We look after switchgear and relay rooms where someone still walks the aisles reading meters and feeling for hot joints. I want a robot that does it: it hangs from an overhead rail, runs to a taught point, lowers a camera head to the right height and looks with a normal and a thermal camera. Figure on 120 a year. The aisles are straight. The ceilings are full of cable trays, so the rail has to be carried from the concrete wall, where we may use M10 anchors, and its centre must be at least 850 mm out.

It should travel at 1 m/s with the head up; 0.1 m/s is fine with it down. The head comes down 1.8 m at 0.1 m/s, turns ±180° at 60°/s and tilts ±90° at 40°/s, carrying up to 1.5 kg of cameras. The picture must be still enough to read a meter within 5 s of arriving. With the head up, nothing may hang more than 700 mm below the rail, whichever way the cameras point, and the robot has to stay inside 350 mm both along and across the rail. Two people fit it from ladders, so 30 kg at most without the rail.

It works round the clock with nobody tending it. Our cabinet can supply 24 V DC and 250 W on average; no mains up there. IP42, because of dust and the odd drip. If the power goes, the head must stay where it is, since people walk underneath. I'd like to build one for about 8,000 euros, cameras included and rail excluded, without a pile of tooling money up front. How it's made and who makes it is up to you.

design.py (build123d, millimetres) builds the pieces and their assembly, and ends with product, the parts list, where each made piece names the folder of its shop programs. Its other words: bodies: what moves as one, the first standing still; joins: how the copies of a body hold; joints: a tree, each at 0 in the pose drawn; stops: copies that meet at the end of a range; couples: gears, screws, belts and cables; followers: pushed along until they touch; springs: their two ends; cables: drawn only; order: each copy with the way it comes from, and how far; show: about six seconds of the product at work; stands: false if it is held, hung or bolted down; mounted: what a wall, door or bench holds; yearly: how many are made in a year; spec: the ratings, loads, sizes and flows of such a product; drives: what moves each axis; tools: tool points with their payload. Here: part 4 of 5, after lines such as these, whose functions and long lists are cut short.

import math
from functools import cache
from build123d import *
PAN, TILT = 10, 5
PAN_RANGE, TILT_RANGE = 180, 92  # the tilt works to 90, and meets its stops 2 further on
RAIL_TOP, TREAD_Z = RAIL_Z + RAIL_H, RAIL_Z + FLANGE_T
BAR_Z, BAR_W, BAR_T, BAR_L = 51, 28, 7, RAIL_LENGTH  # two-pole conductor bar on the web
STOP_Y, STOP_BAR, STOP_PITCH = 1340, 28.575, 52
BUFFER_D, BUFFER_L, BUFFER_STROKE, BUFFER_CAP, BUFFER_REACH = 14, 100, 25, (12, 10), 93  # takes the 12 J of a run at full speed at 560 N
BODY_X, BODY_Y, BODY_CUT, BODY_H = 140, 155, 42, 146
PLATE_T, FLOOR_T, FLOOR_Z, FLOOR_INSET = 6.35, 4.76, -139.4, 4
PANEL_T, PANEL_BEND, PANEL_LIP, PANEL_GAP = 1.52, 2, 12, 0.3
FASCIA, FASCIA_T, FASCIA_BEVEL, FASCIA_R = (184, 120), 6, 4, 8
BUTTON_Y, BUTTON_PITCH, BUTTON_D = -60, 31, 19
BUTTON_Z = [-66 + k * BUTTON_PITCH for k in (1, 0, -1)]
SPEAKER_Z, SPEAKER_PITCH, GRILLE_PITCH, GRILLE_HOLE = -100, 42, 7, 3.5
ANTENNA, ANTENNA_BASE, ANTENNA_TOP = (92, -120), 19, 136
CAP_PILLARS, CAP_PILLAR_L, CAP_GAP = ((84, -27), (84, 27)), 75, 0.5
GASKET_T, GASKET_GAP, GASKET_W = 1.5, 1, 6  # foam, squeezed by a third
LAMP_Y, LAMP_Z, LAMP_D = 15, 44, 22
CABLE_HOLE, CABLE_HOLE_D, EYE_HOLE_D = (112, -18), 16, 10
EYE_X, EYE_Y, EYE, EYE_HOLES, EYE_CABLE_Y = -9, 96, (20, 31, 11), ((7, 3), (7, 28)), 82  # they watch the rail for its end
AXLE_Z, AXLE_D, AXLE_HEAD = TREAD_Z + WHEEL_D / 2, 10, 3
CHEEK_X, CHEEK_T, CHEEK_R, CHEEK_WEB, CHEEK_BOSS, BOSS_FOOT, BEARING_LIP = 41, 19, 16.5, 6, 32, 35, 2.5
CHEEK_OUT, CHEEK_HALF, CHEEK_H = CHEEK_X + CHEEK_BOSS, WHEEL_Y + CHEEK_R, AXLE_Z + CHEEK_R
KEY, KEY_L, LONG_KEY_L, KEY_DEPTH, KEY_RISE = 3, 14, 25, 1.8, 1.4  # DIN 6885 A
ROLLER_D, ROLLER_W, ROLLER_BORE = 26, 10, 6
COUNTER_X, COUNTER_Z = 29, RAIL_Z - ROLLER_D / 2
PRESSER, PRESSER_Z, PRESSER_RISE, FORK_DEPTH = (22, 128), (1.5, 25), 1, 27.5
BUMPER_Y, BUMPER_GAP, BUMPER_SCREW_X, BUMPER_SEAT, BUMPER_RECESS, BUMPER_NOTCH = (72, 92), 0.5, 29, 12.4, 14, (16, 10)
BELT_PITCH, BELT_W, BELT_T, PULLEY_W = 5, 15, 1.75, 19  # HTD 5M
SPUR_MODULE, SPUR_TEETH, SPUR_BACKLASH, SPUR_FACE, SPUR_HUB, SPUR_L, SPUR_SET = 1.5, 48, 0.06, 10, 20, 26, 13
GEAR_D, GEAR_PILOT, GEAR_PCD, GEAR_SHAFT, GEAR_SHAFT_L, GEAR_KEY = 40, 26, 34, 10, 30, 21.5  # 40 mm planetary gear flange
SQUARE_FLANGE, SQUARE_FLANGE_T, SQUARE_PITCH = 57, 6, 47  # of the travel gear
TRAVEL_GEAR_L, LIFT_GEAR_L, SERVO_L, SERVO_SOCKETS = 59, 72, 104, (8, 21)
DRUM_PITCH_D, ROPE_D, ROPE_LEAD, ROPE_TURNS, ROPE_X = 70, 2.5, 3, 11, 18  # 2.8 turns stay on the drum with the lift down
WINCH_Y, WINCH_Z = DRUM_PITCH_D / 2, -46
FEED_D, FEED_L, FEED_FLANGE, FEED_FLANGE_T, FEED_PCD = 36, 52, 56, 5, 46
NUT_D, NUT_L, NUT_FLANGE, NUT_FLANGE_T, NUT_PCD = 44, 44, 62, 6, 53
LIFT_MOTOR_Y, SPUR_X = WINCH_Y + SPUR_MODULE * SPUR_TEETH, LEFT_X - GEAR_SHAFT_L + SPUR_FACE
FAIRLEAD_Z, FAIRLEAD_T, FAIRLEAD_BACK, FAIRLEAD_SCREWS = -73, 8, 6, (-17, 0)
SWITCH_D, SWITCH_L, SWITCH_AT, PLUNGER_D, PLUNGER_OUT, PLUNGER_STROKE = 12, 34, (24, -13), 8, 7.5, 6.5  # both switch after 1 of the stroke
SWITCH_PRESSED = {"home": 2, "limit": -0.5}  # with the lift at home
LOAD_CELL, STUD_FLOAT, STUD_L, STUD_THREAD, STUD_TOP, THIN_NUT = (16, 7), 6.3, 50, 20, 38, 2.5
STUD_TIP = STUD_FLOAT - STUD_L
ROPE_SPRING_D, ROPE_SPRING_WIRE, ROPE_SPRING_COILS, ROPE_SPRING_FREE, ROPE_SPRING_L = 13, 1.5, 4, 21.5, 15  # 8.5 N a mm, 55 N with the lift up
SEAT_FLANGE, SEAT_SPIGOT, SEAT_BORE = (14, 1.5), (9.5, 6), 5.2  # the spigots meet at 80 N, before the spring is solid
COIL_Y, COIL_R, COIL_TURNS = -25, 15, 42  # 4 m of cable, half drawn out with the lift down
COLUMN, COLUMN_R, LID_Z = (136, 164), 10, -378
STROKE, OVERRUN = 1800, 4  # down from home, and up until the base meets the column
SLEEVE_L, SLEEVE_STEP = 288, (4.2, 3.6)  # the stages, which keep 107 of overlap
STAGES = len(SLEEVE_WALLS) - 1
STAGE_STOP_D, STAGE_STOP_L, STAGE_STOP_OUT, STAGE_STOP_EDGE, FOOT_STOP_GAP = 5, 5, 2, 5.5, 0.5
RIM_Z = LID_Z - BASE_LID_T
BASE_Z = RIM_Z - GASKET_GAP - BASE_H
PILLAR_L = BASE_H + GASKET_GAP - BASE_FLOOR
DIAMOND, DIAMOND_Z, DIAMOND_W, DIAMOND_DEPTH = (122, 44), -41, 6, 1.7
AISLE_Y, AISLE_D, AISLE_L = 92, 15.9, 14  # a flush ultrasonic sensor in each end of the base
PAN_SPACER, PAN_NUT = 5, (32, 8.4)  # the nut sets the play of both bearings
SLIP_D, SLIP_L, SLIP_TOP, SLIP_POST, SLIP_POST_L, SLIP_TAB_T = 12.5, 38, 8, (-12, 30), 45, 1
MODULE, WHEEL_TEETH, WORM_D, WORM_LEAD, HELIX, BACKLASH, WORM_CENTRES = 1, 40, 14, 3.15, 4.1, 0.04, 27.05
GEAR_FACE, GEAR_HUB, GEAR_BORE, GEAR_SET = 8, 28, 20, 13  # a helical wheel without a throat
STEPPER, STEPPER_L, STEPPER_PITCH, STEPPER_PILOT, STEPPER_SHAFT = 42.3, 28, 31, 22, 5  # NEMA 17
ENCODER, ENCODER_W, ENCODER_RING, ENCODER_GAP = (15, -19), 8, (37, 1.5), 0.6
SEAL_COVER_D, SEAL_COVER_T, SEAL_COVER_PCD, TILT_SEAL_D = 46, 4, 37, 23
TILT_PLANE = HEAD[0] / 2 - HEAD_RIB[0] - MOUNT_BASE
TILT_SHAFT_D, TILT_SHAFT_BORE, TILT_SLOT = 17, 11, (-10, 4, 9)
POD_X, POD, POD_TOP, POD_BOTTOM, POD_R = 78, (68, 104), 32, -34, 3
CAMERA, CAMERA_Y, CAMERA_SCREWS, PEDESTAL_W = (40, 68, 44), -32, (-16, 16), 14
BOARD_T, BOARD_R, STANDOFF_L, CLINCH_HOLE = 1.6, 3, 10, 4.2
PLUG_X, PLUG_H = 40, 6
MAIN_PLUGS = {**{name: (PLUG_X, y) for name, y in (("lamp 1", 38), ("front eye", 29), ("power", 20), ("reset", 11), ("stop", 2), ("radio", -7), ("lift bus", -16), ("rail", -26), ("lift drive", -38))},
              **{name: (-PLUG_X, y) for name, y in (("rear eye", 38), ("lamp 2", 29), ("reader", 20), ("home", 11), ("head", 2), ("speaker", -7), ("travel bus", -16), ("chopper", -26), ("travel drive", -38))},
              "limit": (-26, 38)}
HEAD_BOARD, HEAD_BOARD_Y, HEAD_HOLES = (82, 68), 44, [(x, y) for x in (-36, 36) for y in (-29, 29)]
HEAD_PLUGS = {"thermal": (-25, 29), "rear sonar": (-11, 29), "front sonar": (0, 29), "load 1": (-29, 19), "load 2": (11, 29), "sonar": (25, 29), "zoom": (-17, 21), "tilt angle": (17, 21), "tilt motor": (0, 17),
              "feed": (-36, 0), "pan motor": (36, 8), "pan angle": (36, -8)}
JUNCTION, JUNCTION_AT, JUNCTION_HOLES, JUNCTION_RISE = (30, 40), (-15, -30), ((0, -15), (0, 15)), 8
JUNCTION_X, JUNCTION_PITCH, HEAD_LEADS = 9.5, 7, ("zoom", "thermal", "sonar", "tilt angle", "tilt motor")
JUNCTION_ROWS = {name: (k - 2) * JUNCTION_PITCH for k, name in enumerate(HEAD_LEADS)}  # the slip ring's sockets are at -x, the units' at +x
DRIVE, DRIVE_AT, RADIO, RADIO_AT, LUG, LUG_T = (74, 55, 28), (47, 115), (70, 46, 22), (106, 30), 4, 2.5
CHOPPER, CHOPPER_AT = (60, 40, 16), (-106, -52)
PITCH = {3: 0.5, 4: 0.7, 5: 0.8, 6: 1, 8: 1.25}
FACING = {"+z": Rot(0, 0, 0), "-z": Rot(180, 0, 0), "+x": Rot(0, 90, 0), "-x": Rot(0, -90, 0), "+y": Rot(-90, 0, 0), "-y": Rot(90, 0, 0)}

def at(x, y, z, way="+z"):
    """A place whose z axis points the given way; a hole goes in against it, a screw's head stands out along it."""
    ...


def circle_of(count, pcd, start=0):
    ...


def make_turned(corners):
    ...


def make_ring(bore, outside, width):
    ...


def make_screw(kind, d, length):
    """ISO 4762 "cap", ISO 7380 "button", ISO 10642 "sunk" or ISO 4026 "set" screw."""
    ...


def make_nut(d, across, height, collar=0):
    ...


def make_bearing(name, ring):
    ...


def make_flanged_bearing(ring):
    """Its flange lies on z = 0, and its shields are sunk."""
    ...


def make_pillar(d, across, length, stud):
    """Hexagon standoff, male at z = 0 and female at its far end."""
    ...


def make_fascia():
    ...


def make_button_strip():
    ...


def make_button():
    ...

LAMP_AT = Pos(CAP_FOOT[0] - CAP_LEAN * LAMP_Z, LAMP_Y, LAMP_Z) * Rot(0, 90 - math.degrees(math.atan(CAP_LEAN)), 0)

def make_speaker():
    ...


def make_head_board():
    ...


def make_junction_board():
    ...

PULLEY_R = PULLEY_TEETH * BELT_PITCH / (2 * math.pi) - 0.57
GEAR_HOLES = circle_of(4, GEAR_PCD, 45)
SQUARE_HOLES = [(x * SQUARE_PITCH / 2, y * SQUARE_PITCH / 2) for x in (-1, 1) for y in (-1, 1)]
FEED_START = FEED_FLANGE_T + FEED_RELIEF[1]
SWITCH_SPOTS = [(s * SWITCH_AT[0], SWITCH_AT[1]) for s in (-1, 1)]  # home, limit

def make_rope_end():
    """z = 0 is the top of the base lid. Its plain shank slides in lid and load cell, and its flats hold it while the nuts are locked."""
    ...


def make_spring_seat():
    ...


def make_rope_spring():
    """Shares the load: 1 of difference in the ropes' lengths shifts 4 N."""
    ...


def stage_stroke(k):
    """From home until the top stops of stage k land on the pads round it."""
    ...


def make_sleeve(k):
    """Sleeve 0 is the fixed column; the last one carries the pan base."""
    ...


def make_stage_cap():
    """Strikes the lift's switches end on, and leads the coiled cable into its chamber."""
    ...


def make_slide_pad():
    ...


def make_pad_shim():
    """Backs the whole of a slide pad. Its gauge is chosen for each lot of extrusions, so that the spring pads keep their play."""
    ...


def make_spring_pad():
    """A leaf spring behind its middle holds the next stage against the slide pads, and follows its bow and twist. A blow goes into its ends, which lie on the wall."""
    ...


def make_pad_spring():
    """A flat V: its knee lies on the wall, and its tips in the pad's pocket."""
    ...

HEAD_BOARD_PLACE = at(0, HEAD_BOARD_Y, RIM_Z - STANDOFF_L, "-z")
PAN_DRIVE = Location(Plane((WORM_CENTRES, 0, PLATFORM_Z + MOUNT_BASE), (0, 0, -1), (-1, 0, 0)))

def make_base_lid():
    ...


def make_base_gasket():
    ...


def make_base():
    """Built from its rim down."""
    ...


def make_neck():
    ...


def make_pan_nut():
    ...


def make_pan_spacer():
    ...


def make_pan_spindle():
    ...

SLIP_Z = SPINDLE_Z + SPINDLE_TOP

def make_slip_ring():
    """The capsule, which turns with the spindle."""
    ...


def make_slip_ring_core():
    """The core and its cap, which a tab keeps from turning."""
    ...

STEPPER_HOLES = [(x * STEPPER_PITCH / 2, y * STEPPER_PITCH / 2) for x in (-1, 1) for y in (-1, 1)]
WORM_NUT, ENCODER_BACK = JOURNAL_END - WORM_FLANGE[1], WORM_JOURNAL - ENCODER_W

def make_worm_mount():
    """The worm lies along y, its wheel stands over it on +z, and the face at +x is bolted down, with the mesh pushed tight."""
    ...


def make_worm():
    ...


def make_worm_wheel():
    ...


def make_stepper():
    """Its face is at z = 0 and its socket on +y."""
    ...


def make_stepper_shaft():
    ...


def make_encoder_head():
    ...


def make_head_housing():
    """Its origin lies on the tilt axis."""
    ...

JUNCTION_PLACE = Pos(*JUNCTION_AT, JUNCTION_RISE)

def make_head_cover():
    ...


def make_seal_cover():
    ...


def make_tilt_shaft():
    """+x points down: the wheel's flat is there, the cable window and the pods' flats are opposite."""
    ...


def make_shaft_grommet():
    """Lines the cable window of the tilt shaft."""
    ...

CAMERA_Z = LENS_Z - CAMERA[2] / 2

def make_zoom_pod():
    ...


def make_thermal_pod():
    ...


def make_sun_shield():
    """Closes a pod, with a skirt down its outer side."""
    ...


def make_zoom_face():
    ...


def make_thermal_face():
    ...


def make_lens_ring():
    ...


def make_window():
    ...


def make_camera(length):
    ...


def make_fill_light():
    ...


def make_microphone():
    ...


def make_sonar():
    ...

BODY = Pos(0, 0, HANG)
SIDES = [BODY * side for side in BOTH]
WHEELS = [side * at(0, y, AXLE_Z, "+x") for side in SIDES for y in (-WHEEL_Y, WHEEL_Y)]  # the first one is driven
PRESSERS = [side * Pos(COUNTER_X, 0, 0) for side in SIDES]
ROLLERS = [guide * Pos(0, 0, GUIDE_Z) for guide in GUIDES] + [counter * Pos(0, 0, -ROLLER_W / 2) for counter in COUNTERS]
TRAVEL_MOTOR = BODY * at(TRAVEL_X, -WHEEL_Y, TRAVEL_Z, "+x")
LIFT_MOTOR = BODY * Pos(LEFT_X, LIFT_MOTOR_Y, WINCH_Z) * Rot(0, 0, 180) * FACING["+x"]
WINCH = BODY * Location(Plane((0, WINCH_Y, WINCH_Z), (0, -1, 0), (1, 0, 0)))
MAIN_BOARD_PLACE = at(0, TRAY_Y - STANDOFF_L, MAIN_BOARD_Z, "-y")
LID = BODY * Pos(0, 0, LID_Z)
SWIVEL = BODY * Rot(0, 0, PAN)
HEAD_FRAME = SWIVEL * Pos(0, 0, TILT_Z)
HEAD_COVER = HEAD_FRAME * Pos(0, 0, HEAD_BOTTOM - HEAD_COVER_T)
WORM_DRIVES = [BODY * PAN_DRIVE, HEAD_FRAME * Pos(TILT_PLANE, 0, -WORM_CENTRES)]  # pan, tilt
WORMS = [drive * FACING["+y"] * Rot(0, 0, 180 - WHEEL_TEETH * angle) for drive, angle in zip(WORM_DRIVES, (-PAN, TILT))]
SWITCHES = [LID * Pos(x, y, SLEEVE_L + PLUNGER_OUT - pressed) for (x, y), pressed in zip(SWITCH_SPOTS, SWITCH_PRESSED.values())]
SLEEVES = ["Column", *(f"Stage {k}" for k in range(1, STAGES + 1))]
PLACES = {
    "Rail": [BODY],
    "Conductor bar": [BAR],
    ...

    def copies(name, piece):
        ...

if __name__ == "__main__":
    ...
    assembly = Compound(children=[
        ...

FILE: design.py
        *copies("Fascia", make_fascia()),  # Fascia
        *copies("Button strip", make_button_strip()),  # Button strip
        *copies("Latching button", make_button()),  # Latching button
        *copies("Reset button", make_button()),  # Reset button
        *copies("Button nut", make_nut(BUTTON_D, 22, 3)),  # Button nut
        *copies("Speaker", make_speaker()),  # Speaker
        *copies("Speaker screw", make_screw("button", 3, 10)),  # Speaker screw
        *copies("Speaker nut", make_nut(3, 5.5, 2.4, 1.6)),  # Speaker nut
        *copies("Column", make_sleeve(0)),  # Column
        *copies("Stage 1", make_sleeve(1)),  # Stage 1
        *copies("Stage 2", make_sleeve(2)),  # Stage 2
        *copies("Stage 3", make_sleeve(3)),  # Stage 3
        *copies("Stage 4", make_sleeve(4)),  # Stage 4
        *copies("Stage 5", make_sleeve(5)),  # Stage 5
        *copies("Stage 6", make_sleeve(6)),  # Stage 6
        *copies("Stage 7", make_sleeve(7)),  # Stage 7
        *copies("Stage 8", make_sleeve(8)),  # Stage 8
        *copies("Stage 9", make_sleeve(9)),  # Stage 9
        *copies("Stage 10", make_sleeve(10)),  # Stage 10
        *copies("Pad shim", make_pad_shim()),  # Pad shim
        *copies("Slide pad", make_slide_pad()),  # Slide pad
        *copies("Spring pad", make_spring_pad()),  # Spring pad
        *copies("Pad spring", make_pad_spring()),  # Pad spring
        *copies("Stage stop", make_screw("set", STAGE_STOP_D, STAGE_STOP_L)),  # Stage stop
        *copies("Foot stop", make_screw("set", STAGE_STOP_D, STAGE_STOP_L)),  # Foot stop
        *copies("Stage cap", make_stage_cap()),  # Stage cap
        *copies("Stage cap screw", make_screw("button", 5, 12)),  # Stage cap screw
        *copies("Base lid", make_base_lid()),  # Base lid
        *copies("Stage screw", make_screw("cap", 5, 16)),  # Stage screw
        *copies("Rope end", make_rope_end()),  # Rope end
        *copies("Load cell", make_ring(5.2, *LOAD_CELL)),  # Load cell
        *copies("Spring seat", make_spring_seat()),  # Spring seat
        *copies("Rope spring", make_rope_spring()),  # Rope spring
        *copies("Rope nut", make_nut(5, 8, THIN_NUT)),  # Rope nut
        *copies("Rope lock nut", make_nut(5, 8, 4.7, 1.5)),  # Rope lock nut
        *copies("Board pillar", make_pillar(3, 5.5, STANDOFF_L, 4)),  # Board pillar
        *copies("Head board", make_head_board()),  # Head board
        *copies("Base pillar", make_pillar(4, 7, PILLAR_L, 4)),  # Base pillar
        *copies("Base gasket", make_base_gasket()),  # Base gasket
        *copies("Base", make_base()),  # Base
        *copies("Aisle sensor", make_turned([(0, -AISLE_L), (AISLE_D, -AISLE_L), (AISLE_D, 0, 0.3), (0, 0)])),  # Aisle sensor
        *copies("Base screw", make_screw("sunk", 4, 12)),  # Base screw
        *copies("Neck", make_neck()),  # Neck
        *copies("Neck screw", make_screw("sunk", 4, 16)),  # Neck screw
        *copies("Pan bearing inner", make_bearing("6805", "inner")),  # Pan bearing inner
        *copies("Pan bearing outer", make_bearing("6805", "outer")),  # Pan bearing outer
        *copies("Pan spacer", make_pan_spacer()),  # Pan spacer
        *copies("Pan seal", make_ring(28, 35, 4)),  # Pan seal
        *copies("Pan spindle", make_pan_spindle()),  # Pan spindle
        *copies("Pan nut", make_pan_nut()),  # Pan nut
        *copies("Slip ring", make_slip_ring()),  # Slip ring
        *copies("Slip ring set screw", make_screw("set", 3, 4)),  # Slip ring set screw
        *copies("Slip ring core", make_slip_ring_core()),  # Slip ring core
        *copies("Slip ring post", make_pillar(3, 5.5, SLIP_POST_L, 5)),  # Slip ring post
        *copies("Slip ring screw", make_screw("button", 3, 6)),  # Slip ring screw
        *copies("Spindle screw", make_screw("button", 4, 10)),  # Spindle screw
        *copies("Worm mount", make_worm_mount()),  # Worm mount
        *copies("Worm bearing inner", make_flanged_bearing("inner")),  # Worm bearing inner
        *copies("Worm bearing outer", make_flanged_bearing("outer")),  # Worm bearing outer
        *copies("Stepper", make_stepper()),  # Stepper
        *copies("Stepper shaft", make_stepper_shaft()),  # Stepper shaft
        *copies("Stepper screw", make_screw("button", 3, 8)),  # Stepper screw
        *copies("Worm", make_worm()),  # Worm
        *copies("Worm nut", make_nut(5, 8, 4.7, 1.5)),  # Worm nut
        *copies("Worm set screw", make_screw("set", 3, 4)),  # Worm set screw
        *copies("Worm wheel", make_worm_wheel()),  # Worm wheel
        *copies("Wheel set screw", make_screw("set", 4, 5)),  # Wheel set screw
        *copies("Encoder ring", make_ring(GEAR_HUB + 0.1, *ENCODER_RING)),  # Encoder ring
        *copies("Encoder head", make_encoder_head()),  # Encoder head
        *copies("Encoder screw", make_screw("button", 3, 10)),  # Encoder screw
        *copies("Pan mount screw", make_screw("button", 4, 8)),  # Pan mount screw
        *copies("Tilt mount screw", make_screw("button", 4, 16)),  # Tilt mount screw
        *copies("Head housing", make_head_housing()),  # Head housing
        *copies("Head cover", make_head_cover()),  # Head cover
        *copies("Cover standoff", make_ring(3, CLINCH_HOLE, JUNCTION_RISE)),  # Cover standoff
        *copies("Junction board", make_junction_board()),  # Junction board
        *copies("Head cover screw", make_screw("sunk", 3, 8)),  # Head cover screw
        *copies("Down sensor", make_sonar()),  # Down sensor
        *copies("Tilt bearing inner", make_bearing("6903", "inner")),  # Tilt bearing inner
        *copies("Tilt bearing outer", make_bearing("6903", "outer")),  # Tilt bearing outer
        *copies("Seal cover", make_seal_cover()),  # Seal cover
        *copies("Tilt seal", make_ring(TILT_SHAFT_D, TILT_SEAL_D, 3)),  # Tilt seal
        *copies("Seal cover screw", make_screw("sunk", 3, 10)),  # Seal cover screw
        *copies("Tilt shaft", make_tilt_shaft()),  # Tilt shaft
        *copies("Shaft grommet", make_shaft_grommet()),  # Shaft grommet
        *copies("Tilt stop", make_screw("cap", 4, 6)),  # Tilt stop
        *copies("Zoom pod", make_zoom_pod()),  # Zoom pod
        *copies("Thermal pod", make_thermal_pod()),  # Thermal pod
        *copies("Pod set screw", make_screw("set", 4, 10)),  # Pod set screw
        *copies("Sun shield", make_sun_shield()),  # Sun shield
        *copies("Shield screw", make_screw("button", 3, 6)),  # Shield screw
        *copies("Zoom face", make_zoom_face()),  # Zoom face
        *copies("Thermal face", make_thermal_face()),  # Thermal face
        *copies("Zoom window", make_window()),  # Zoom window
        *copies("Thermal window", make_window()),  # Thermal window
        *copies("Zoom ring", make_lens_ring()),  # Zoom ring
        *copies("Thermal ring", make_lens_ring()),  # Thermal ring
        *copies("Fill light", make_fill_light()),  # Fill light
        *copies("Microphone", make_microphone()),  # Microphone
        *copies("Zoom camera", make_camera(CAMERA[1])),  # Zoom camera
        *copies("Thermal camera", make_camera(CAMERA[1] - 12)),  # Thermal camera
        *copies("Camera screw", make_screw("sunk", 3, 25)),  # Camera screw
    ])


# ================================================================ the product
def some(name, *numbers):
    """The names of those copies of a piece, or of all."""
    return [f"{name}-{k}" for k in numbers or range(1, len(PLACES[name]) + 1)]


def every(*names):
    return [copy for name in names for copy in some(name)]


def point(frame, x=0, y=0, z=0):
    return [round(v, 3) for v in (frame * Pos(x, y, z)).position]


def toward(frame, x=0, y=0, z=1):
    return [round(v, 5) for v in ((frame * Pos(x, y, z)).position - frame.position).normalized()]


def made(material, finish, *names, **more):
    return {name: {"folder": name.lower().replace(" ", "_"), "material": material, "finish": finish, **more} for name in names}


def bought(what, finish, grams, **more):
    return {"bought": what, "finish": finish, "grams": grams, **more}


def thread(male, d, pitch, start, end):
    return {"male": male, "d": d, "pitch": pitch, "from": list(start), "to": list(end)}


def tapped(d, points, z0, z1):
    return [thread(False, d, PITCH[d], (x, y, z0), (x, y, z1)) for x, y in points]


def threaded(male, d, pitch, z0, z1):
    return [thread(male, d, pitch, (0, 0, z0), (0, 0, z1))]


STANDARD = {
    "Conductor screw": "ISO7380 M4x12", "Hanger screw": "ISO4762 M6x16", "End stop screw": "ISO4762 M6x35", "Buffer nut": "ISO4035 M14x1.5",
    "Side plate screw": "ISO10642 M6x20", "Dowel": "ISO2338 5x14", "Wheel bearing inner": "BEARING 6000", "Wheel bearing outer": "BEARING 6000",
    "Keeper screw": "ISO7380 M3x8", "Axle nut": "ISO7040 M8", "Guide bolt": "ISO4762 M6x55", "Guide nut": "ISO7040 M6", "Roller pin": "ISO2338 6x22",
    "Presser screw": "ISO7380 M5x25", "Bumper washer": "ISO7089 M6", "Bumper screw": "ISO4762 M6x20", "Pickup screw": "ISO4762 M3x8", "Motor washer": "ISO7089 M4", "Travel motor screw": "ISO4762 M4x14",
    "Jack screw": "ISO4026 M4x16", "Lift motor screw": "ISO4762 M4x16", "Pulley set screw": "ISO4026 M4x6", "Gear set screw": "ISO4026 M4x5", "Bracket screw": "ISO10642 M5x16",
    "Winch bearing inner": "BEARING 6000", "Winch bearing outer": "BEARING 6000", "Guard screw": "ISO10642 M4x10", "Drum cap screw": "ISO4762 M3x8",
    "Feed screw screw": "ISO7380 M4x12", "Feed nut screw": "ISO4762 M4x16", "Fairlead screw": "ISO7380 M4x20", "Switch nut": "ISO4035 M12x1", "Cable gland": "GLAND M12",
    "Cap screw": "ISO4762 M4x45", "Sensor screw": "ISO4762 M3x16", "Tray screw": "ISO7380 M4x8", "Tray standoff": "STANDOFF M3x10",
    "Board screw": "ISO7380 M3x6", "Post screw": "ISO10642 M4x16", "Bottom screw": "ISO7380 M4x12", "Unit screw": "ISO7380 M3x6", "Panel screw": "ISO7380 M3x5",
    "Speaker screw": "ISO7380 M3x10", "Speaker nut": "ISO10511 M3", "Stage stop": "ISO4026 M5x5", "Foot stop": "ISO4026 M5x5", "Stage cap screw": "ISO7380 M5x12",
    "Stage screw": "ISO4762 M5x16", "Rope nut": "ISO4035 M5", "Rope lock nut": "ISO7040 M5", "Base screw": "ISO10642 M4x12", "Neck screw": "ISO10642 M4x16", "Pan bearing inner": "BEARING 6805",
    "Pan bearing outer": "BEARING 6805", "Slip ring screw": "ISO7380 M3x6", "Spindle screw": "ISO7380 M4x10", "Worm nut": "ISO7040 M5", "Stepper screw": "ISO7380 M3x8",
    "Worm set screw": "ISO4026 M3x4", "Wheel set screw": "ISO4026 M4x5", "Encoder screw": "ISO7380 M3x10", "Pan mount screw": "ISO7380 M4x8",
    "Tilt mount screw": "ISO7380 M4x16", "Head cover screw": "ISO10642 M3x8", "Tilt bearing inner": "BEARING 6903", "Tilt bearing outer": "BEARING 6903",
    "Seal cover screw": "ISO10642 M3x10", "Tilt stop": "ISO4762 M4x6", "Pod set screw": "ISO4026 M4x10", "Shield screw": "ISO7380 M3x6", "Camera screw": "ISO10642 M3x25",
    "Slip ring set screw": "ISO4026 M3x4", "Cover standoff": "STANDOFF M3x8",
}
ALLOY, SHEET, PROFILE, STEEL, STAINLESS = "aluminium 6061-T6", "aluminium 5052-H32", "aluminium 6063-T6", "mild steel S235", "stainless steel 304"
WHITE, ORANGE, BLACK = "#eceeee paint", "#e8832c paint", "#1b1e22 paint"
TRAVEL_UNIT = "servo motor 24 V 100 W with brake, encoder and 7:1 planetary gearbox"
LIFT_UNIT = "servo motor 24 V 100 W with brake, encoder and 50:1 planetary gearbox"
STEPPER_UNIT, ROLLER_UNIT, LAMP_UNIT = "stepper motor NEMA 17, 28 long, 1 A, 0.15 N m", "polyurethane-coated ball bearing roller 6 x 26 x 10", "panel lamp 22 mm 24 V red and green"
BAR_UNIT = "two-pole conductor bar 40 A, copper strips in a PVC carrier"
BUFFER_UNIT = "hydraulic shock absorber M14 x 1.5, 25 stroke, 20 J, self-compensating"
SLIP_UNIT = "capsule slip ring 12.5 mm, 24 ways, 1.5 A, with two Ethernet pairs and a torque tab"
SWITCH_UNIT = "plunger limit switch M12 x 1, changeover, 24 V 1 A, 1 to trip and 5.5 of overtravel, spring return"
WORM_BEARING_UNIT = "flanged ball bearing F625, 5 x 16 x 5"
PIECES = {
    **made(PROFILE, "aluminium", "Rail"),
    **made(STEEL, WHITE, "Hanger foot", "Hanger post", "Hanger arm", "Wall plate", "End stop"),
    **made(ALLOY, WHITE, "Main plate", "Base lid", "Neck", "Head housing", "Seal cover", "Zoom pod", "Thermal pod"),
    **made(ALLOY, "aluminium", "Side plate", "Wheel hub", "Guide post", "Presser", "Bearing spacer", "Pulley spacer", "Travel bracket", "Motor bracket", "Nut bracket", "Drum", "Pan spacer", "Worm mount", "Zoom ring"),
    **made(ALLOY, "black anodised aluminium", "Thermal ring"),
    **made("brass C360", "brass", "Spring seat"),
    **made(STAINLESS, "stainless steel", "Bearing keeper", "Drum cap", "Pad shim"),
    **made("steel C45", "blackened steel", "Drive axle", "Idler axle", "Presser bush", "Pan spindle", "Tilt shaft", "Worm"),
    **made("steel C45", "blackened steel", "Feed screw", threads=threaded(True, FEED_D, ROPE_LEAD, FEED_START, FEED_L)),
    **made("phosphor bronze", "bronze", "Feed nut", threads=threaded(False, FEED_D, ROPE_LEAD, 0, NUT_L)),
    **made("phosphor bronze", "bronze", "Worm wheel"),
    **made("TPU", "#30302e rubber", "Tyre"),
    **made("acetal (POM)", "black plastic", "Fairlead", "Slide pad", "Spring pad", "Stage cap"),
    **made("acetal (POM)", "grey plastic", "Bumper"),
    **made("spring steel", "steel", "Presser spring", "Rope spring"),
    **made("stainless spring steel 301", "stainless steel", "Pad spring", flexible=True),
    **made("foam", "#30302e rubber", "Cap gasket"),
    **made("foam", "#e0e2e2 rubber", "Base gasket"),
    **made("ASA", "black plastic", "Rope guard"),
    **made("ASA", "#414658 paint", "Cap"),
    **made("ASA", ORANGE, "Cap lid"),
    **made("ABS", ORANGE, "Fascia"),
    **made("acrylic", "black plastic", "Button strip", "Zoom face", "Thermal face"),
    **made(PROFILE, WHITE, "Corner post"),
    **made(PROFILE, BLACK, SLEEVES[0]),
    **made(PROFILE, "black anodised aluminium", *SLEEVES[1:]),
    **made(SHEET, BLACK, "Bottom plate"),
    **made(SHEET, ORANGE, "End panel", "Button panel", "Speaker panel"),
    **made(SHEET, WHITE, "Head cover", "Sun shield"),
    **made(SHEET, "aluminium", "Board tray"),
    **made("aluminium A356", WHITE, "Base"),
    **made("FR4", "green plastic", "Main board", "Head board", "Junction board"),
    **{name: {"bought": size} for name, size in STANDARD.items()},
    "Conductor bar": bought(BAR_UNIT, "black plastic", 590, material="PVC"),
    "Conductor": bought(BAR_UNIT, "copper", 380, material="copper"),
    "Feed block": bought("clip-on feed block for the conductor bar, 24 V 20 A", "grey plastic", 30),
    "Position tag": bought("RFID disc tag for metal, 20 x 3, self-adhesive", "black plastic", 2),
    "Buffer": bought(BUFFER_UNIT, "blackened steel", 85, threads=threaded(True, BUFFER_D, 1.5, 0, -BUFFER_L)),
    "Buffer rod": bought(BUFFER_UNIT, "steel", 8),
    "Post plug": bought("ribbed end plug for 38.1 square tube", "white plastic", 7, material="LDPE"),
    "Large grommet": bought("rubber grommet for a 16 mm hole", "black rubber", 1, material="rubber EPDM"),
    "Small grommet": bought("rubber membrane grommet for a 10 mm hole", "black rubber", 0.6, material="rubber EPDM"),
    "Shaft grommet": bought("oval rubber grommet 14 x 9", "black rubber", 0.3, material="rubber EPDM"),
    "Pan nut": bought("self-locking bearing nut GUK M20 x 1", "zinc steel", 24, material="steel C45", threads=threaded(False, GEAR_BORE, 1, 0, PAN_NUT[1])),
    "Key": bought("parallel key DIN 6885 A 3 x 3 x 14", "steel", 0.9, material="steel C45"),
    "Gear key": bought("parallel key DIN 6885 A 3 x 3 x 25", "steel", 1.7, material="steel C45"),
    "Roller": bought(ROLLER_UNIT, "white plastic", 12),
    "Roller race": bought(ROLLER_UNIT, "steel", 5),
    "Collector": bought("two-pole tandem current collector, two separately sprung copper-graphite brushes a pole, 24 V 20 A", "black plastic", 90),
    "Tag reader": bought("RFID read head 24 V, RS-485", "blue plastic", 45),
    "Travel motor": bought(TRAVEL_UNIT, "black paint", 1030, threads=tapped(4, SQUARE_HOLES, 0, -SQUARE_FLANGE_T)),
    "Travel motor shaft": bought(TRAVEL_UNIT, "steel", 30),
    "Lift motor": bought(LIFT_UNIT, "black paint", 1100, threads=tapped(4, GEAR_HOLES, 0, -8)),
    "Lift motor shaft": bought(LIFT_UNIT, "steel", 30),
    "Wheel pulley": bought("timing pulley HTD 5M, 20 teeth, bore 10 with keyway", "aluminium", 32, material=ALLOY),
    "Motor pulley": bought("timing pulley HTD 5M, 20 teeth, bore 10 with keyway and set screw hole", "aluminium", 32, material=ALLOY,
                           threads=[thread(False, 4, 0.7, (PULLEY_R - 2, 0, PULLEY_W / 2), (AXLE_D / 2 + KEY_RISE, 0, PULLEY_W / 2))]),
    "Travel belt": bought("toothed belt HTD 310-5M-15", "black rubber", 14, material="rubber CR"),
    "Spur gear": bought("spur gear module 1.5, 48 teeth, hardened, bore 10 with keyway and set screw hole", "blackened steel", 340, material="steel C45",
                        threads=[thread(False, 4, 0.7, (SPUR_HUB / 2, 0, SPUR_SET), (AXLE_D / 2 + KEY_RISE, 0, SPUR_SET))]),
    "Spline shaft": bought("ball spline shaft 13 mm, four grooves, with machined ends", "steel", 180, material="bearing steel 100Cr6"),
    "Spline nut": bought("ball spline nut 13 x 24 x 36, four rows, for 21 N m running and 39 N m static", "steel", 70, material="bearing steel 100Cr6"),
    "Rope": bought("nylon-coated steel wire rope 2.5 mm 7 x 19, 2.75 m, with swaged ball", "steel", 52, material=STAINLESS),
    "Rope end": bought("swage stud terminal M5 x 50 for 2.5 mm rope", "stainless steel", 15, threads=threaded(True, 5, 0.8, STUD_TIP, STUD_TIP + STUD_THREAD)),
    "Load cell": bought("washer load cell 500 N, 5 V, with amplifier", "stainless steel", 10),
    "Lift switch": bought(SWITCH_UNIT, "nickel", 20, threads=threaded(True, SWITCH_D, 1, 0, SWITCH_L)),
    "Switch plunger": bought(SWITCH_UNIT, "stainless steel", 4),
    "Lamp": bought(LAMP_UNIT, "#3a2030 plastic", 14, threads=threaded(True, LAMP_D, 1, 0, -22)),
    "Lamp lens": bought(LAMP_UNIT, "white plastic", 1.5),
    "Lamp nut": bought("panel nut M22 x 1", "black plastic", 1.5, threads=threaded(False, LAMP_D, 1, 0, 4)),
    "Antenna socket": bought("SMA bulkhead antenna base", "white plastic", 12, threads=threaded(True, 6.35, 0.706, 0, -13) + threaded(True, 6.35, 0.706, ANTENNA_BASE, ANTENNA_BASE + 6)),
    "Antenna nut": bought("SMA bulkhead nut 1/4-36", "brass", 0.5, threads=threaded(False, 6.35, 0.706, 0, 2.5)),
    "Antenna": bought("whip antenna 2.4 and 5 GHz, SMA", "black plastic", 12, threads=threaded(False, 6.35, 0.706, 0, 7)),
    "Obstacle sensor": bought("photoelectric sensor with background suppression, 0.8 m, 24 V NPN", "black plastic", 12),
    "Servo drive": bought("servo drive 24 V 8 A, 16 A peak, CANopen, with brake output and 24 V enable, end limit and full-speed inputs", "black paint", 160),
    "Radio": bought("wireless client with RS-485 and two single-pair Ethernet ports, 24 V 5 W", "grey paint", 110),
    "Brake chopper": bought("brake chopper 30 V 8 A with its resistor, 25 W mean", "black paint", 70),
    **{name: bought(f"{kind} push button 19 mm, changeover, 24 V 2 A", "#f2f2f2 plastic", 22, threads=threaded(True, BUTTON_D, 1, 0, -26))
       for name, kind in (("Latching button", "latching"), ("Reset button", "momentary"))},
    "Button nut": bought("panel nut M19 x 1", "nickel", 3, threads=threaded(False, BUTTON_D, 1, 0, 3)),
    "Speaker": bought("loudspeaker 50 mm 8 ohm 2 W, splash-proof cone", "black plastic", 45),
    **{name: bought(f"hexagon standoff M{d} x {length}, male-female", finish, grams, threads=threaded(True, d, PITCH[d], 0, -stud) + tapped(d, [(0, 0)], length, length - 2.5 * d))
       for name, d, length, stud, finish, grams in (("Board pillar", 3, STANDOFF_L, 4, "brass", 2), ("Slip ring post", 3, SLIP_POST_L, 5, "brass", 9),
                                                    ("Base pillar", 4, PILLAR_L, 4, "steel", 27), ("Cap pillar", 4, CAP_PILLAR_L, 6, "steel", 24))},
    "Slip ring": bought(SLIP_UNIT, "black plastic", 9),
    "Slip ring core": bought(SLIP_UNIT, "black plastic", 5),
    "Worm bearing inner": bought(WORM_BEARING_UNIT, "steel", 1, material="bearing steel 100Cr6"),
    "Worm bearing outer": bought(WORM_BEARING_UNIT, "steel", 4.5, material="bearing steel 100Cr6"),
    "Pan seal": bought("lip seal G 28 x 35 x 4", "black rubber", 3, material="rubber NBR"),
    "Tilt seal": bought("lip seal G 17 x 23 x 3", "black rubber", 1.5, material="rubber NBR"),
    "Stepper": bought(STEPPER_UNIT, "black paint", 170, threads=tapped(3, STEPPER_HOLES, 0, -5)),
    "Stepper shaft": bought(STEPPER_UNIT, "steel", 6),
    "Encoder ring": bought("magnetic ring 28 x 37 for an absolute encoder", "black plastic", 4),
    "Encoder head": bought("absolute encoder read head, 14 bit, 5 V, PWM", "blue plastic", 2),
    "Aisle sensor": bought("ultrasonic distance sensor 16 mm, 2 m, 5 V, flush", "#eceeee plastic", 5),
    "Down sensor": bought("ultrasonic distance sensor 16 mm, 5 V", "black plastic", 6),
    "Zoom window": bought("glass window 34 x 2, coated", "clear", 4.5, material="glass"),
    "Thermal window": bought("germanium window 34 x 2, coated", "#15171c plastic", 9.5, material="glass"),
    "Fill light": bought("white LED lamp 10 mm 12 V 1 W", "white plastic", 2),
    "Microphone": bought("panel microphone 10 mm", "grey plastic", 2),
    "Zoom camera": bought("zoom camera block 1080p 10x, 12 V 4 W, single-pair Ethernet, with lamp output", "black paint", 190, threads=tapped(3, [(0, y) for y in CAMERA_SCREWS], CAMERA_Z, CAMERA_Z + 8)),
    "Thermal camera": bought("thermal camera core 160 x 120, 12 V 2 W, single-pair Ethernet, with audio input", "black paint", 150, threads=tapped(3, [(0, y) for y in CAMERA_SCREWS], CAMERA_Z, CAMERA_Z + 8)),
}
PIECES["Thermal ring"]["folder"] = PIECES["Zoom ring"]["folder"] = "lens_ring"


def pair(k):
    return range(2 * k - 1, 2 * k + 1)


def four(k):
    return range(4 * k - 3, 4 * k + 1)


def sleeve_fittings(k):
    """The pads in the foot of stage k, with what lies behind them, and its stop screws."""
    return [*(copy for name in ("Slide pad", "Pad shim", "Spring pad", "Pad spring") for copy in some(name, *pair(k + 1))), *some("Stage stop", *pair(k)), *some("Foot stop", *pair(k))]


def worm_drive(k):
    """The copies of the pan (1) or tilt (2) drive that stand still, that turn with the worm, and that turn with the wheel."""
    return ([*(f"{name}-{k}" for name in ("Worm mount", "Stepper", "Encoder head", "Encoder screw")), *some("Worm bearing outer", *pair(k)), *some("Stepper screw", *four(k))],
            [*(f"{name}-{k}" for name in ("Worm", "Worm nut", "Stepper shaft", "Worm set screw")), *some("Worm bearing inner", *pair(k))],
            [f"{name}-{k}" for name in ("Worm wheel", "Wheel set screw", "Encoder ring")])


AXLES = every("Drive axle", "Idler axle")

BODIES = {
    "track": every("Rail", "Conductor bar", "Conductor", "Conductor screw", "Feed block", "Position tag", "Hanger foot", "Hanger post", "Post plug", "Hanger arm", "Wall plate", "Hanger screw",
                   "End stop", "End stop screw", "Buffer", "Buffer nut"),
    **{f"buffer {k}": [f"Buffer rod-{k}"] for k in (1, 2)},
    **{f"wheel {k}": [AXLES[k - 1], f"Wheel hub-{k}", f"Tyre-{k}", f"Axle nut-{k}", f"Bearing spacer-{k}", *some("Wheel bearing inner", *pair(k))] for k in range(1, 5)},
    **{f"presser {k}": [f"Presser-{k}", *some("Roller pin", *pair(k)), *some("Roller race", *pair(k + 2))] for k in (1, 2)},
    **{f"roller {k}": [f"Roller-{k}"] for k in range(1, 9)},
    "travel rotor": ["Travel motor shaft-1", "Key-4", "Motor pulley-1", "Pulley set screw-1"],
    "lift rotor": ["Lift motor shaft-1", "Gear key-1", "Spur gear-1", "Gear set screw-1"],
    "winch shaft": [*every("Spline shaft", "Winch bearing inner"), "Gear key-2", "Spur gear-2", "Gear set screw-2"],
    "drum": [*every("Drum", "Spline nut", "Drum cap", "Drum cap screw", "Rope", "Feed screw", "Feed screw screw"), "Key-3"],
    **{f"{name} plunger": [f"Switch plunger-{k}"] for k, name in enumerate(SWITCH_PRESSED, 1)},
    **{f"stage {k}": [f"Stage {k}-1", *sleeve_fittings(k)] for k in range(1, STAGES)},
    **{f"rope end {k}": [f"Rope end-{k}", f"Spring seat-{2 * k}", f"Rope nut-{k}", f"Rope lock nut-{k}"] for k in (1, 2)},
    "base": [*every(SLEEVES[-1], "Stage cap", "Stage cap screw", "Base lid", "Stage screw", "Rope spring", "Board pillar", "Head board", "Base pillar", "Base", "Base screw", "Neck", "Neck screw",
                    "Pan bearing outer", "Pan spacer", "Pan seal", "Pan mount screw", "Load cell", "Base gasket", "Aisle sensor", "Slip ring core", "Slip ring post", "Slip ring screw"),
             *some("Stage stop", *pair(STAGES)), *some("Spring seat", 1, 3), *some("Board screw", 7, 8, 9, 10), "Cable gland-2", *worm_drive(1)[0]],
    "pan worm": worm_drive(1)[1],
    "head": [*every("Pan spindle", "Pan nut", "Pan bearing inner", "Spindle screw", "Head housing", "Head cover", "Head cover screw", "Down sensor", "Tilt bearing outer", "Seal cover",
                    "Tilt seal", "Seal cover screw", "Tilt mount screw", "Slip ring", "Slip ring set screw", "Cover standoff", "Junction board"),
             *some("Board screw", 11, 12), *some("Tilt stop", 1, 2), *worm_drive(1)[2], *worm_drive(2)[0]],
    "tilt worm": worm_drive(2)[1],
    "pods": [*every("Tilt shaft", "Shaft grommet", "Tilt bearing inner", "Zoom pod", "Thermal pod", "Pod set screw", "Sun shield", "Shield screw", "Zoom face", "Thermal face", "Zoom window",
                    "Thermal window", "Zoom ring", "Thermal ring", "Fill light", "Microphone", "Zoom camera", "Thermal camera", "Camera screw"), "Tilt stop-3", *worm_drive(2)[2]],
}
BODIES["wheel 1"] += [*some("Key", 1, 2), "Pulley spacer-1", "Wheel pulley-1"]
BODIES["carriage"] = [copy for copy in every(*PLACES) if not any(copy in body for body in BODIES.values())]

# Bearing, seal, key and dowel seats that are drawn at the bought part's own size are a few thousandths tight (k5, K7, P9, m6)
# Screws in tapped metal get medium thread-locker, and worms and feed screw get grease; neither is drawn
JOINS = [
    *[[f"{a}-{k}", f"{b}-{k}", "weld"] for k in (1, 2) for a, b in (("Hanger foot", "Hanger post"), ("Hanger post", "Hanger arm"), ("Hanger arm", "Wall plate"))],  # MIG fillets
    ["Column-1", "Bottom plate-1", "weld"],  # TIG stitches, from inside the body
    *[[copy, "Conductor bar-1", "press"] for copy in every("Conductor")],
    ["Feed block-1", "Conductor bar-1", "clamp"],  # its clip is not drawn
    *[[f"Lamp lens-{k}", f"Lamp-{k}", "press"] for k in (1, 2)],
    *[[copy, "Rail-1", "glue"] for copy in every("Position tag")],
    *[[f"Post plug-{k}", f"Hanger post-{k}", "press"] for k in (1, 2)],
    *[[copy, "Main plate-1", "press"] for copy in every("Dowel")],
    *[[copy, "Main plate-1", "snap"] for copy in every("Large grommet", "Small grommet")],
    ["Shaft grommet-1", "Tilt shaft-1", "glue"],
    *[[f"Wheel bearing outer-{k}", f"Side plate-{(k + 3) // 4}", "press"] for k in range(1, 9)],
    *[[f"Wheel bearing inner-{k}", AXLES[(k - 1) // 2], "press"] for k in range(1, 9)],
    *[[f"Tyre-{k}", f"Wheel hub-{k}", "overmould"] for k in range(1, 5)],
    *[[f"Key-{k}", f"{seat}-1", "press"] for k, seat in enumerate(("Drive axle", "Drive axle", "Spline nut", "Travel motor shaft"), 1)],
    ["Gear key-1", "Lift motor shaft-1", "press"], ["Gear key-2", "Spline shaft-1", "press"],
    *[[copy, f"Presser-{k}", "press"] for k in (1, 2) for copy in some("Roller pin", *pair(k))],
    ["Winch bearing outer-1", "Motor bracket-1", "press"], ["Winch bearing outer-2", "Nut bracket-1", "press"],
    *[[copy, "Spline shaft-1", "press"] for copy in every("Winch bearing inner")],
    *[[copy, "Drum-1", "linked"] for copy in every("Rope")],  # the ball of the finished rope passes the fairlead and hooks into its keyhole
    # The standoffs are clinched
    *[[copy, "Board tray-1", "press"] for copy in every("Tray standoff")],
    *[[copy, "Head cover-1", "press"] for copy in every("Cover standoff")],
    ["Fascia-1", "Button panel-1", "glue"],
    *[[copy, "Main plate-1", "glue"] for copy in every("Cap gasket")],  # self-adhesive, as is the base's
    ["Base gasket-1", "Base lid-1", "glue"],
    *[[copy, "Base-1", "glue"] for copy in every("Aisle sensor")],
    # The pegs hold the pads until the sleeves are nested; then the next sleeve shuts them in.
    *[[copy, f"{SLEEVES[k]}-1", "press"] for k in range(STAGES) for name in ("Slide pad", "Spring pad") for copy in some(name, *pair(k + 1))],
    *[[copy, "Neck-1", "press"] for copy in every("Pan bearing outer", "Pan seal")],
    *[[copy, "Pan spindle-1", "press"] for copy in every("Pan bearing inner")],
    *[[copy, f"{seat}-{k}", "press"] for k in (1, 2) for ring, seat in (("outer", "Worm mount"), ("inner", "Worm")) for copy in some(f"Worm bearing {ring}", *pair(k))],
    *[[f"{a}-{k}", f"{b}-{k}", how] for k in (1, 2) for a, b, how in (("Encoder ring", "Worm wheel", "glue"), ("Tilt seal", "Seal cover", "press"))],
    *[[copy, "Head housing-1", "press"] for copy in every("Tilt bearing outer")],
    *[[copy, "Tilt shaft-1", "press"] for copy in every("Tilt bearing inner")],
    ["Down sensor-1", "Head cover-1", "glue"],
    *[[f"{kind} {a}-1", f"{kind} {b}-1", "glue"] for kind in ("Zoom", "Thermal") for a, b in (("face", "pod"), ("window", "pod"), ("ring", "face"))],
    *[[copy, "Zoom face-1", "glue"] for copy in every("Fill light")],
    ["Microphone-1", "Thermal face-1", "glue"],
]


def joint(name, kind, parent, moves, frame, **more):
    """A joint along the z axis of that frame."""
    return {"name": name, "type": kind, "on": parent, "moves": moves, "at": point(frame), "axis": toward(frame), **more}


TRAVEL_RANGE = STOP_Y - BUFFER_REACH - BUMPER_Y[1]
ROPE_RATE = math.radians(DRUM_PITCH_D / 2)  # mm of lift for a degree of the winch
WINCH_RANGE = STROKE / ROPE_RATE
DOWNWARD = LID * at(0, 0, SLEEVE_L / 2, "-z")
JOINTS = [
    # The trolley has no swivelling bogies, and runs on straight rail only
    joint("travel", "slide", "track", "carriage", BODY * at(0, 0, TREAD_Z, "+y"), range=[-TRAVEL_RANGE, TRAVEL_RANGE]),
    *[joint(f"wheel {k}", "hinge", "carriage", f"wheel {k}", wheel * Pos(0, 0, CHEEK_OUT - 8)) for k, wheel in enumerate(WHEELS, 1)],
    *[joint(f"presser {k}", "slide", "carriage", f"presser {k}", presser * Pos(0, 0, COUNTER_Z), range=[-PRESSER_Z[0], PRESSER_RISE]) for k, presser in enumerate(PRESSERS, 1)],
    *[joint(f"roller {k}", "hinge", "carriage" if k < 5 else f"presser {(k - 3) // 2}", f"roller {k}", roller * Pos(0, 0, ROLLER_W / 2)) for k, roller in enumerate(ROLLERS, 1)],
    *[joint(f"buffer {k}", "slide", "track", f"buffer {k}", buffer * FACING["-z"], range=[0, BUFFER_STROKE]) for k, buffer in enumerate(PLACES["Buffer"], 1)],
    joint("travel rotor", "hinge", "carriage", "travel rotor", TRAVEL_MOTOR),
    joint("lift winch", "hinge", "carriage", "winch shaft", WINCH, range=[0, WINCH_RANGE]),
    joint("lift rotor", "hinge", "carriage", "lift rotor", LIFT_MOTOR),
    joint("drum shift", "slide", "winch shaft", "drum", WINCH, range=[0, WINCH_RANGE * ROPE_LEAD / 360]),
    # The base hangs on both ropes, and its own stage slides in stage 9
    joint("lift", "cord", "carriage", "base", BODY * at(ROPE_X, 0, FAIRLEAD_Z - FAIRLEAD_T, "-z"), range=[0, STROKE]),
    *[joint(f"stage {k}", "slide", f"stage {k - 1}" if k > 1 else "carriage", f"stage {k}", DOWNWARD, range=[0, stage_stroke(k)]) for k in range(1, STAGES)],
    *[joint(f"{name} plunger", "slide", "carriage", f"{name} plunger", switch, range=[end - max(pressed, 0) for end in (0, PLUNGER_STROKE)])
      for switch, (name, pressed) in zip(SWITCHES, SWITCH_PRESSED.items())],
    # Each rope end floats in the lid, where the rope's pull balances its spring: 3.5 lower with the lift down, and on its shoulder with the rope slack.
    *[joint(f"rope end {k}", "slide", "base", f"rope end {k}", end, range=[-STUD_FLOAT, ROPE_SPRING_L - 2 * SEAT_SPIGOT[1]], holds_by="load") for k, end in enumerate(PLACES["Rope end"], 1)],
    joint("pan", "hinge", "base", "head", BODY * Pos(0, 0, BASE_Z), range=[-PAN_RANGE - PAN, PAN_RANGE - PAN]),
    joint("pan worm", "hinge", "base", "pan worm", WORMS[0]),
    joint("tilt", "hinge", "head", "pods", HEAD_FRAME * FACING["+x"], range=[-TILT_RANGE - TILT, TILT_RANGE - TILT]),
    joint("tilt worm", "hinge", "head", "tilt worm", WORMS[1]),
]
COUPLES = [
    # Each wheel is pinched with 200 N, which with the weight gives the driven one 150 N of grip; 0.3 of wear takes off 5 per cent.
    *[{"follows": f"wheel {k}", "drive": "travel", "between": ["Rail-1", f"Tyre-{k}"], "friction": True} for k in range(1, 5)],
    *[{"follows": f"roller {k}", "drive": "travel", "between": ["Rail-1", f"Roller-{k}"], "friction": True} for k in range(1, 9)],
    {"follows": "travel rotor", "drive": "wheel 1", "between": ["Motor pulley-1", "Wheel pulley-1"], "belt": "Travel belt-1"},
    # Only steel lies between the load and the motor's brake: at the peak of 27 N m the teeth bear 125 MPa and the keys 205, six times what the hanging head asks.
    {"follows": "lift rotor", "drive": "lift winch", "ratio": 1, "between": ["Spur gear-1", "Spur gear-2"]},
    {"follows": "drum shift", "drive": "lift winch", "ratio": ROPE_LEAD / 360, "between": ["Feed screw-1", "Feed nut-1"]},
    {"follows": "lift", "drive": "lift winch", "ratio": ROPE_RATE, "drum": "Drum-1"},
    {"follows": "pan worm", "drive": "pan", "ratio": WHEEL_TEETH, "between": ["Worm-1", "Worm wheel-1"]},
    {"follows": "tilt worm", "drive": "tilt", "ratio": -WHEEL_TEETH, "between": ["Worm-2", "Worm wheel-2"]},
]

# ---------------------------------------------------------------- cables
def run(body, frame, *points):
    return [(body, (frame * Pos(*p)).position) for p in points]


def stop_of(body, place, way):
    return [body, [round(v, 2) for v in place], [round(v, 3) for v in way.normalized()]]


def bent(d, corners):
    """The points of a cable along straight runs, with bends of three diameters between them."""
    ways = [(b - a).normalized() for (_, a), (_, b) in zip(corners, corners[1:])]
    stops = [stop_of(*corners[0], ways[0])]
    for (body, place), before, after in zip(corners[1:], ways, ways[1:]):
        reach = 3.05 * d * math.tan(math.radians(before.get_angle(after)) / 2)
        stops += [stop_of(body, place - before * reach, before), stop_of(body, place + after * reach, after)] if reach > 0.2 else [stop_of(body, place, after)]
    return stops + [stop_of(*corners[-1], ways[-1])]


def cable(d, corners, finish="black rubber"):
    return {"d": d, "finish": finish, "through": bent(d, corners)}


def in_body(*points):
    return run("carriage", BODY, *points)


def from_main(plug, turn_y, lane_x, *points):
    """From a plug of the main board, forward and round the tray's edge into a lane beside the column."""
    x, y, z = point(MAIN_BOARD_PLACE, *MAIN_PLUGS[plug], BOARD_T + PLUG_H)
    return in_body((x, y, z), (x, turn_y, z), (lane_x, turn_y, z), *points)


def from_head(plug, turn_z, *points):
    x, y, z = point(HEAD_BOARD_PLACE, *HEAD_PLUGS[plug], BOARD_T + PLUG_H)
    return run("base", BODY, (x, y, z), (x, y, turn_z), *points)


def in_head(*points):
    return run("head", HEAD_FRAME, *points)


def from_junction(plug, side, turn_z, *points):
    x, y, z = point(HEAD_FRAME.inverse() * HEAD_COVER * JUNCTION_PLACE, side * JUNCTION_X, JUNCTION_ROWS[plug], BOARD_T + PLUG_H)
    return in_head((x, y, z), (x, y, turn_z), *points)


def by_slip_ring(d, plug, turn_z, points, finish="black rubber"):
    """One lead goes to the slip ring, in a loop that lets the base be lowered; the next down the spindle to the junction board; the last on to its unit."""
    k = ("tilt angle", "tilt motor", "zoom", "thermal", "sonar").index(plug)
    (x, y), lane, row = circle_of(5, 7.6, 18)[k], -50 - 4 * k, HEAD_BOARD_Y - HEAD_PLUGS[plug][1]
    return [cable(d, from_head(plug, LOOP_Z, (lane, row, LOOP_Z), (lane, -50 - 4 * k, OVER_SLIP), (x, y, OVER_SLIP), (x, y, SLIP_Z + SLIP_TOP)), finish),
            cable(d, from_junction(plug, -1, UNDER_ROOF, (x, y, UNDER_ROOF)) + run("head", SWIVEL, (x, y, SLIP_Z - SLIP_L)), finish),
            cable(d, from_junction(plug, 1, turn_z) + points, finish)]


def switch_lead(k, z):
    """Through the window of the motor bracket, and down on to a switch."""
    x, y = SWITCH_SPOTS[k]
    return in_body((SWITCH_LANE, y, z), (x, y, z)) + run("carriage", SWITCHES[k], (0, 0, SWITCH_L))


def lamp_lead(side):
    return (run("carriage", side, (CABLE_HOLE[0] - 4, CABLE_HOLE[1], 14), (92, -4, 22)) + run("carriage", side * LAMP_AT, (0, 0, -38), (0, 0, -22)))


def pickup_lead(side):
    return run("carriage", side, (CABLE_HOLE[0] + 3, CABLE_HOLE[1], BAR_Z), (CHEEK_X + CHEEK_WEB + 17, -4, BAR_Z))


def eye_lead(side):
    return run("carriage", side, (EYE_X, EYE_CABLE_Y, UNDER_PLATE), (EYE_X, EYE_CABLE_Y, EYE[2] / 2), (EYE_X, EYE_Y, EYE[2] / 2))


def coil():
    """The coil hangs plumb between its glands, 12 clear of the ropes, and stacks in its own chamber of the last stage."""
    # Its turns are drawn as opening stage by stage, not all together
    top, foot, count = FAIRLEAD_Z - 38, LID_Z + 52, 4 * COIL_TURNS
    bodies = ["carriage", *(f"stage {k}" for k in range(1, STAGES)), "base"]
    stops = []
    for k in range(count + 1):
        frame = BODY * Pos(0, COIL_Y, top + (foot - top) * k / count) * Rot(0, 0, 90 * k)
        stops.append(stop_of(bodies[round(STAGES * k / count)], (frame * Pos(COIL_R, 0, 0)).position, Vector(toward(frame, 0, 2 * math.pi * COIL_R, (foot - top) / COIL_TURNS))))
    return stops


UNDER_PLATE, UNDER_ROOF, OVER_SHAFT, LOOP_Z, OVER_SLIP, SWITCH_LANE = -17, 30, 19, -411.5, -407, -104
DRIVE_TOP, DRIVE_FACE, DRIVE_SIDE, DRIVE_PLUG_Z = FLOOR_Z + DRIVE[2], DRIVE_AT[1] - DRIVE[1] / 2, DRIVE_AT[0] + DRIVE[0] / 2, FLOOR_Z + 16
RADIO_TOP, BUTTON_LUG = FLOOR_Z + RADIO[2], BODY_X + FASCIA_T - 29.5
LIFT_SOCKETS, TRAVEL_SOCKETS = ([point(BODY.inverse() * motor, GEAR_D / 2 + 6, 0, z - gear - SERVO_L) for z in SERVO_SOCKETS]
                                for motor, gear in ((LIFT_MOTOR, LIFT_GEAR_L), (TRAVEL_MOTOR, TRAVEL_GEAR_L)))
CAMERA_SIDE = POD_X - CAMERA[0] / 2
AISLE_Z, AISLE_BACK, CELL_Z = RIM_Z - GASKET_GAP + DIAMOND_Z, AISLE_Y - AISLE_L, RIM_Z - LOAD_CELL[1] / 2
PAN_READER = point(PAN_DRIVE, 8.5, ENCODER_BACK, 23)
CABLES = [
    *[cable(ROPE_D, in_body((x, 0, WINCH_Z), (x, 0, FAIRLEAD_Z - FAIRLEAD_T)) + run("base", LID, (x, 0, STUD_TOP)), "steel") for x in (-ROPE_X, ROPE_X)],
    cable(5, from_main("rail", -128, 100, (100, -48, -98), (CABLE_HOLE[0] + 3, CABLE_HOLE[1], -98)) + pickup_lead(SIDES[0]), "red rubber"),
    cable(4, from_main("reader", -119, -CABLE_HOLE[0] - 3, (-CABLE_HOLE[0] - 3, -CABLE_HOLE[1], -52)) + pickup_lead(SIDES[1])),
    cable(3, from_main("lamp 1", -122, CABLE_HOLE[0] - 4, (CABLE_HOLE[0] - 4, CABLE_HOLE[1], -34)) + lamp_lead(SIDES[0])),
    cable(3, from_main("lamp 2", -122, 4 - CABLE_HOLE[0], (4 - CABLE_HOLE[0], -CABLE_HOLE[1], -43)) + lamp_lead(SIDES[1])),
    cable(2.5, from_main("front eye", -122, 108, (108, EYE_CABLE_Y, -43), (75, EYE_CABLE_Y, UNDER_PLATE)) + eye_lead(SIDES[0])),
    cable(2.5, from_main("rear eye", -122, -70, (-70, -EYE_CABLE_Y, UNDER_PLATE)) + eye_lead(SIDES[1])),
    *[cable(2.5, from_main(plug, -116, BUTTON_LUG, (BUTTON_LUG, BUTTON_Y - 18, z), (BUTTON_LUG, BUTTON_Y - 7, z))) for plug, z in zip(("power", "reset", "stop"), BUTTON_Z)],
    cable(4, from_main("radio", -124, 107.5, (107.5, 42, -79), (107.5, 42, RADIO_TOP)), "blue rubber"),
    cable(2.5, in_body((*ANTENNA, -13), (*ANTENNA, -21), (124, -88, -21), (124, 56, -21), (124, 56, RADIO_TOP))),
    cable(2.5, from_main("speaker", -122, -104, (-104, -60, -79), (-104, 0, SPEAKER_Z), (PANEL_T + 18 - BODY_X, 0, SPEAKER_Z))),
    cable(3, from_main("home", -122, SWITCH_LANE, (SWITCH_LANE, -90, -61), (SWITCH_LANE, -60, -39)) + switch_lead(0, -39)),
    cable(3, from_main("limit", -127, SWITCH_LANE) + switch_lead(1, -34)),
    cable(4, from_main("chopper", -124, -112, (-112, -40, -98), (-112, -40, FLOOR_Z + CHOPPER[2])), "red rubber"),
    *[cable(3, from_main(f"{axis} bus", -122, s * 72, (s * 72, 96, -88), (s * 72, 96, DRIVE_TOP))) for axis, s in (("lift", 1), ("travel", -1))],
    *[cable(5, from_main(f"{axis} drive", -128, s * 76, (s * 76, -80, -110), (s * 76, -40, DRIVE_PLUG_Z), (s * 76, DRIVE_FACE, DRIVE_PLUG_Z)), "red rubber") for axis, s in (("lift", 1), ("travel", -1))],
    cable(6, in_body(LIFT_SOCKETS[0], (*LIFT_SOCKETS[0][:2], DRIVE_PLUG_Z), (DRIVE_SIDE, LIFT_MOTOR_Y, DRIVE_PLUG_Z)), "orange rubber"),
    cable(5, in_body(LIFT_SOCKETS[1], (*LIFT_SOCKETS[1][:2], -92), (58, 122, -92), (58, 122, DRIVE_TOP)), "green rubber"),
    cable(6, in_body(TRAVEL_SOCKETS[0], (*TRAVEL_SOCKETS[0][:2], -112), (-106, LIFT_MOTOR_Y, DRIVE_PLUG_Z), (-DRIVE_SIDE, LIFT_MOTOR_Y, DRIVE_PLUG_Z)), "orange rubber"),
    cable(5, in_body(TRAVEL_SOCKETS[1], (*TRAVEL_SOCKETS[1][:2], -94), (-78, 122, -94), (-78, 122, DRIVE_TOP)), "green rubber"),
    {"d": 5, "finish": "grey rubber", "through":
        bent(5, from_main("head", -124, -112, (-112, -29, -70), (-88, -29, -44), (-50, -29, -35), (0, COIL_Y, -35), (0, COIL_Y, FAIRLEAD_Z - 12)))
        + coil() + bent(5, from_head("feed", -423, (-36, COIL_Y, -423), (0, COIL_Y, -423), (0, COIL_Y, LID_Z + 26))[::-1])},
    cable(3.5, from_head("pan motor", -415, (36, -10, -415), (-12, -45, -415)) + run("base", WORM_DRIVES[0], (0, 45, 39), (0, 45, STEPPER / 2 + 5))),
    cable(2.5, from_head("pan angle", PAN_READER[2], *((x, y, PAN_READER[2]) for x, y in ((-28, 54), (-28, 37), (PAN_READER[0], 37))), PAN_READER)),
    *[cable(2, from_head(f"load {k}", -408, (s * 44, 0, -408), (s * 44, 0, CELL_Z), (s * (ROPE_X + LOAD_CELL[0] / 2), 0, CELL_Z))) for k, s in ((1, -1), (2, 1))],
    cable(2.5, from_head("front sonar", -420, (58, 22, -420), (58, 64, AISLE_Z), (0, 64, AISLE_Z), (0, AISLE_BACK, AISLE_Z))),
    cable(2.5, from_head("rear sonar", -417, (-58, 26, -417), (-58, -62, AISLE_Z), (0, -62, AISLE_Z), (0, -AISLE_BACK, AISLE_Z))),
    *by_slip_ring(3.5, "tilt motor", -20, in_head((-20, 12, -20), (-20, 45, -20), (-20, 45, 12), (TILT_PLANE, 45, 12), (TILT_PLANE, 45, STEPPER / 2 + 5 - WORM_CENTRES))),
    *by_slip_ring(2.5, "tilt angle", -11, in_head((17.5, -36, -11), (17.5, -36, 12), (17.5, ENCODER[1], 12), (17.5, ENCODER[1], 3))),
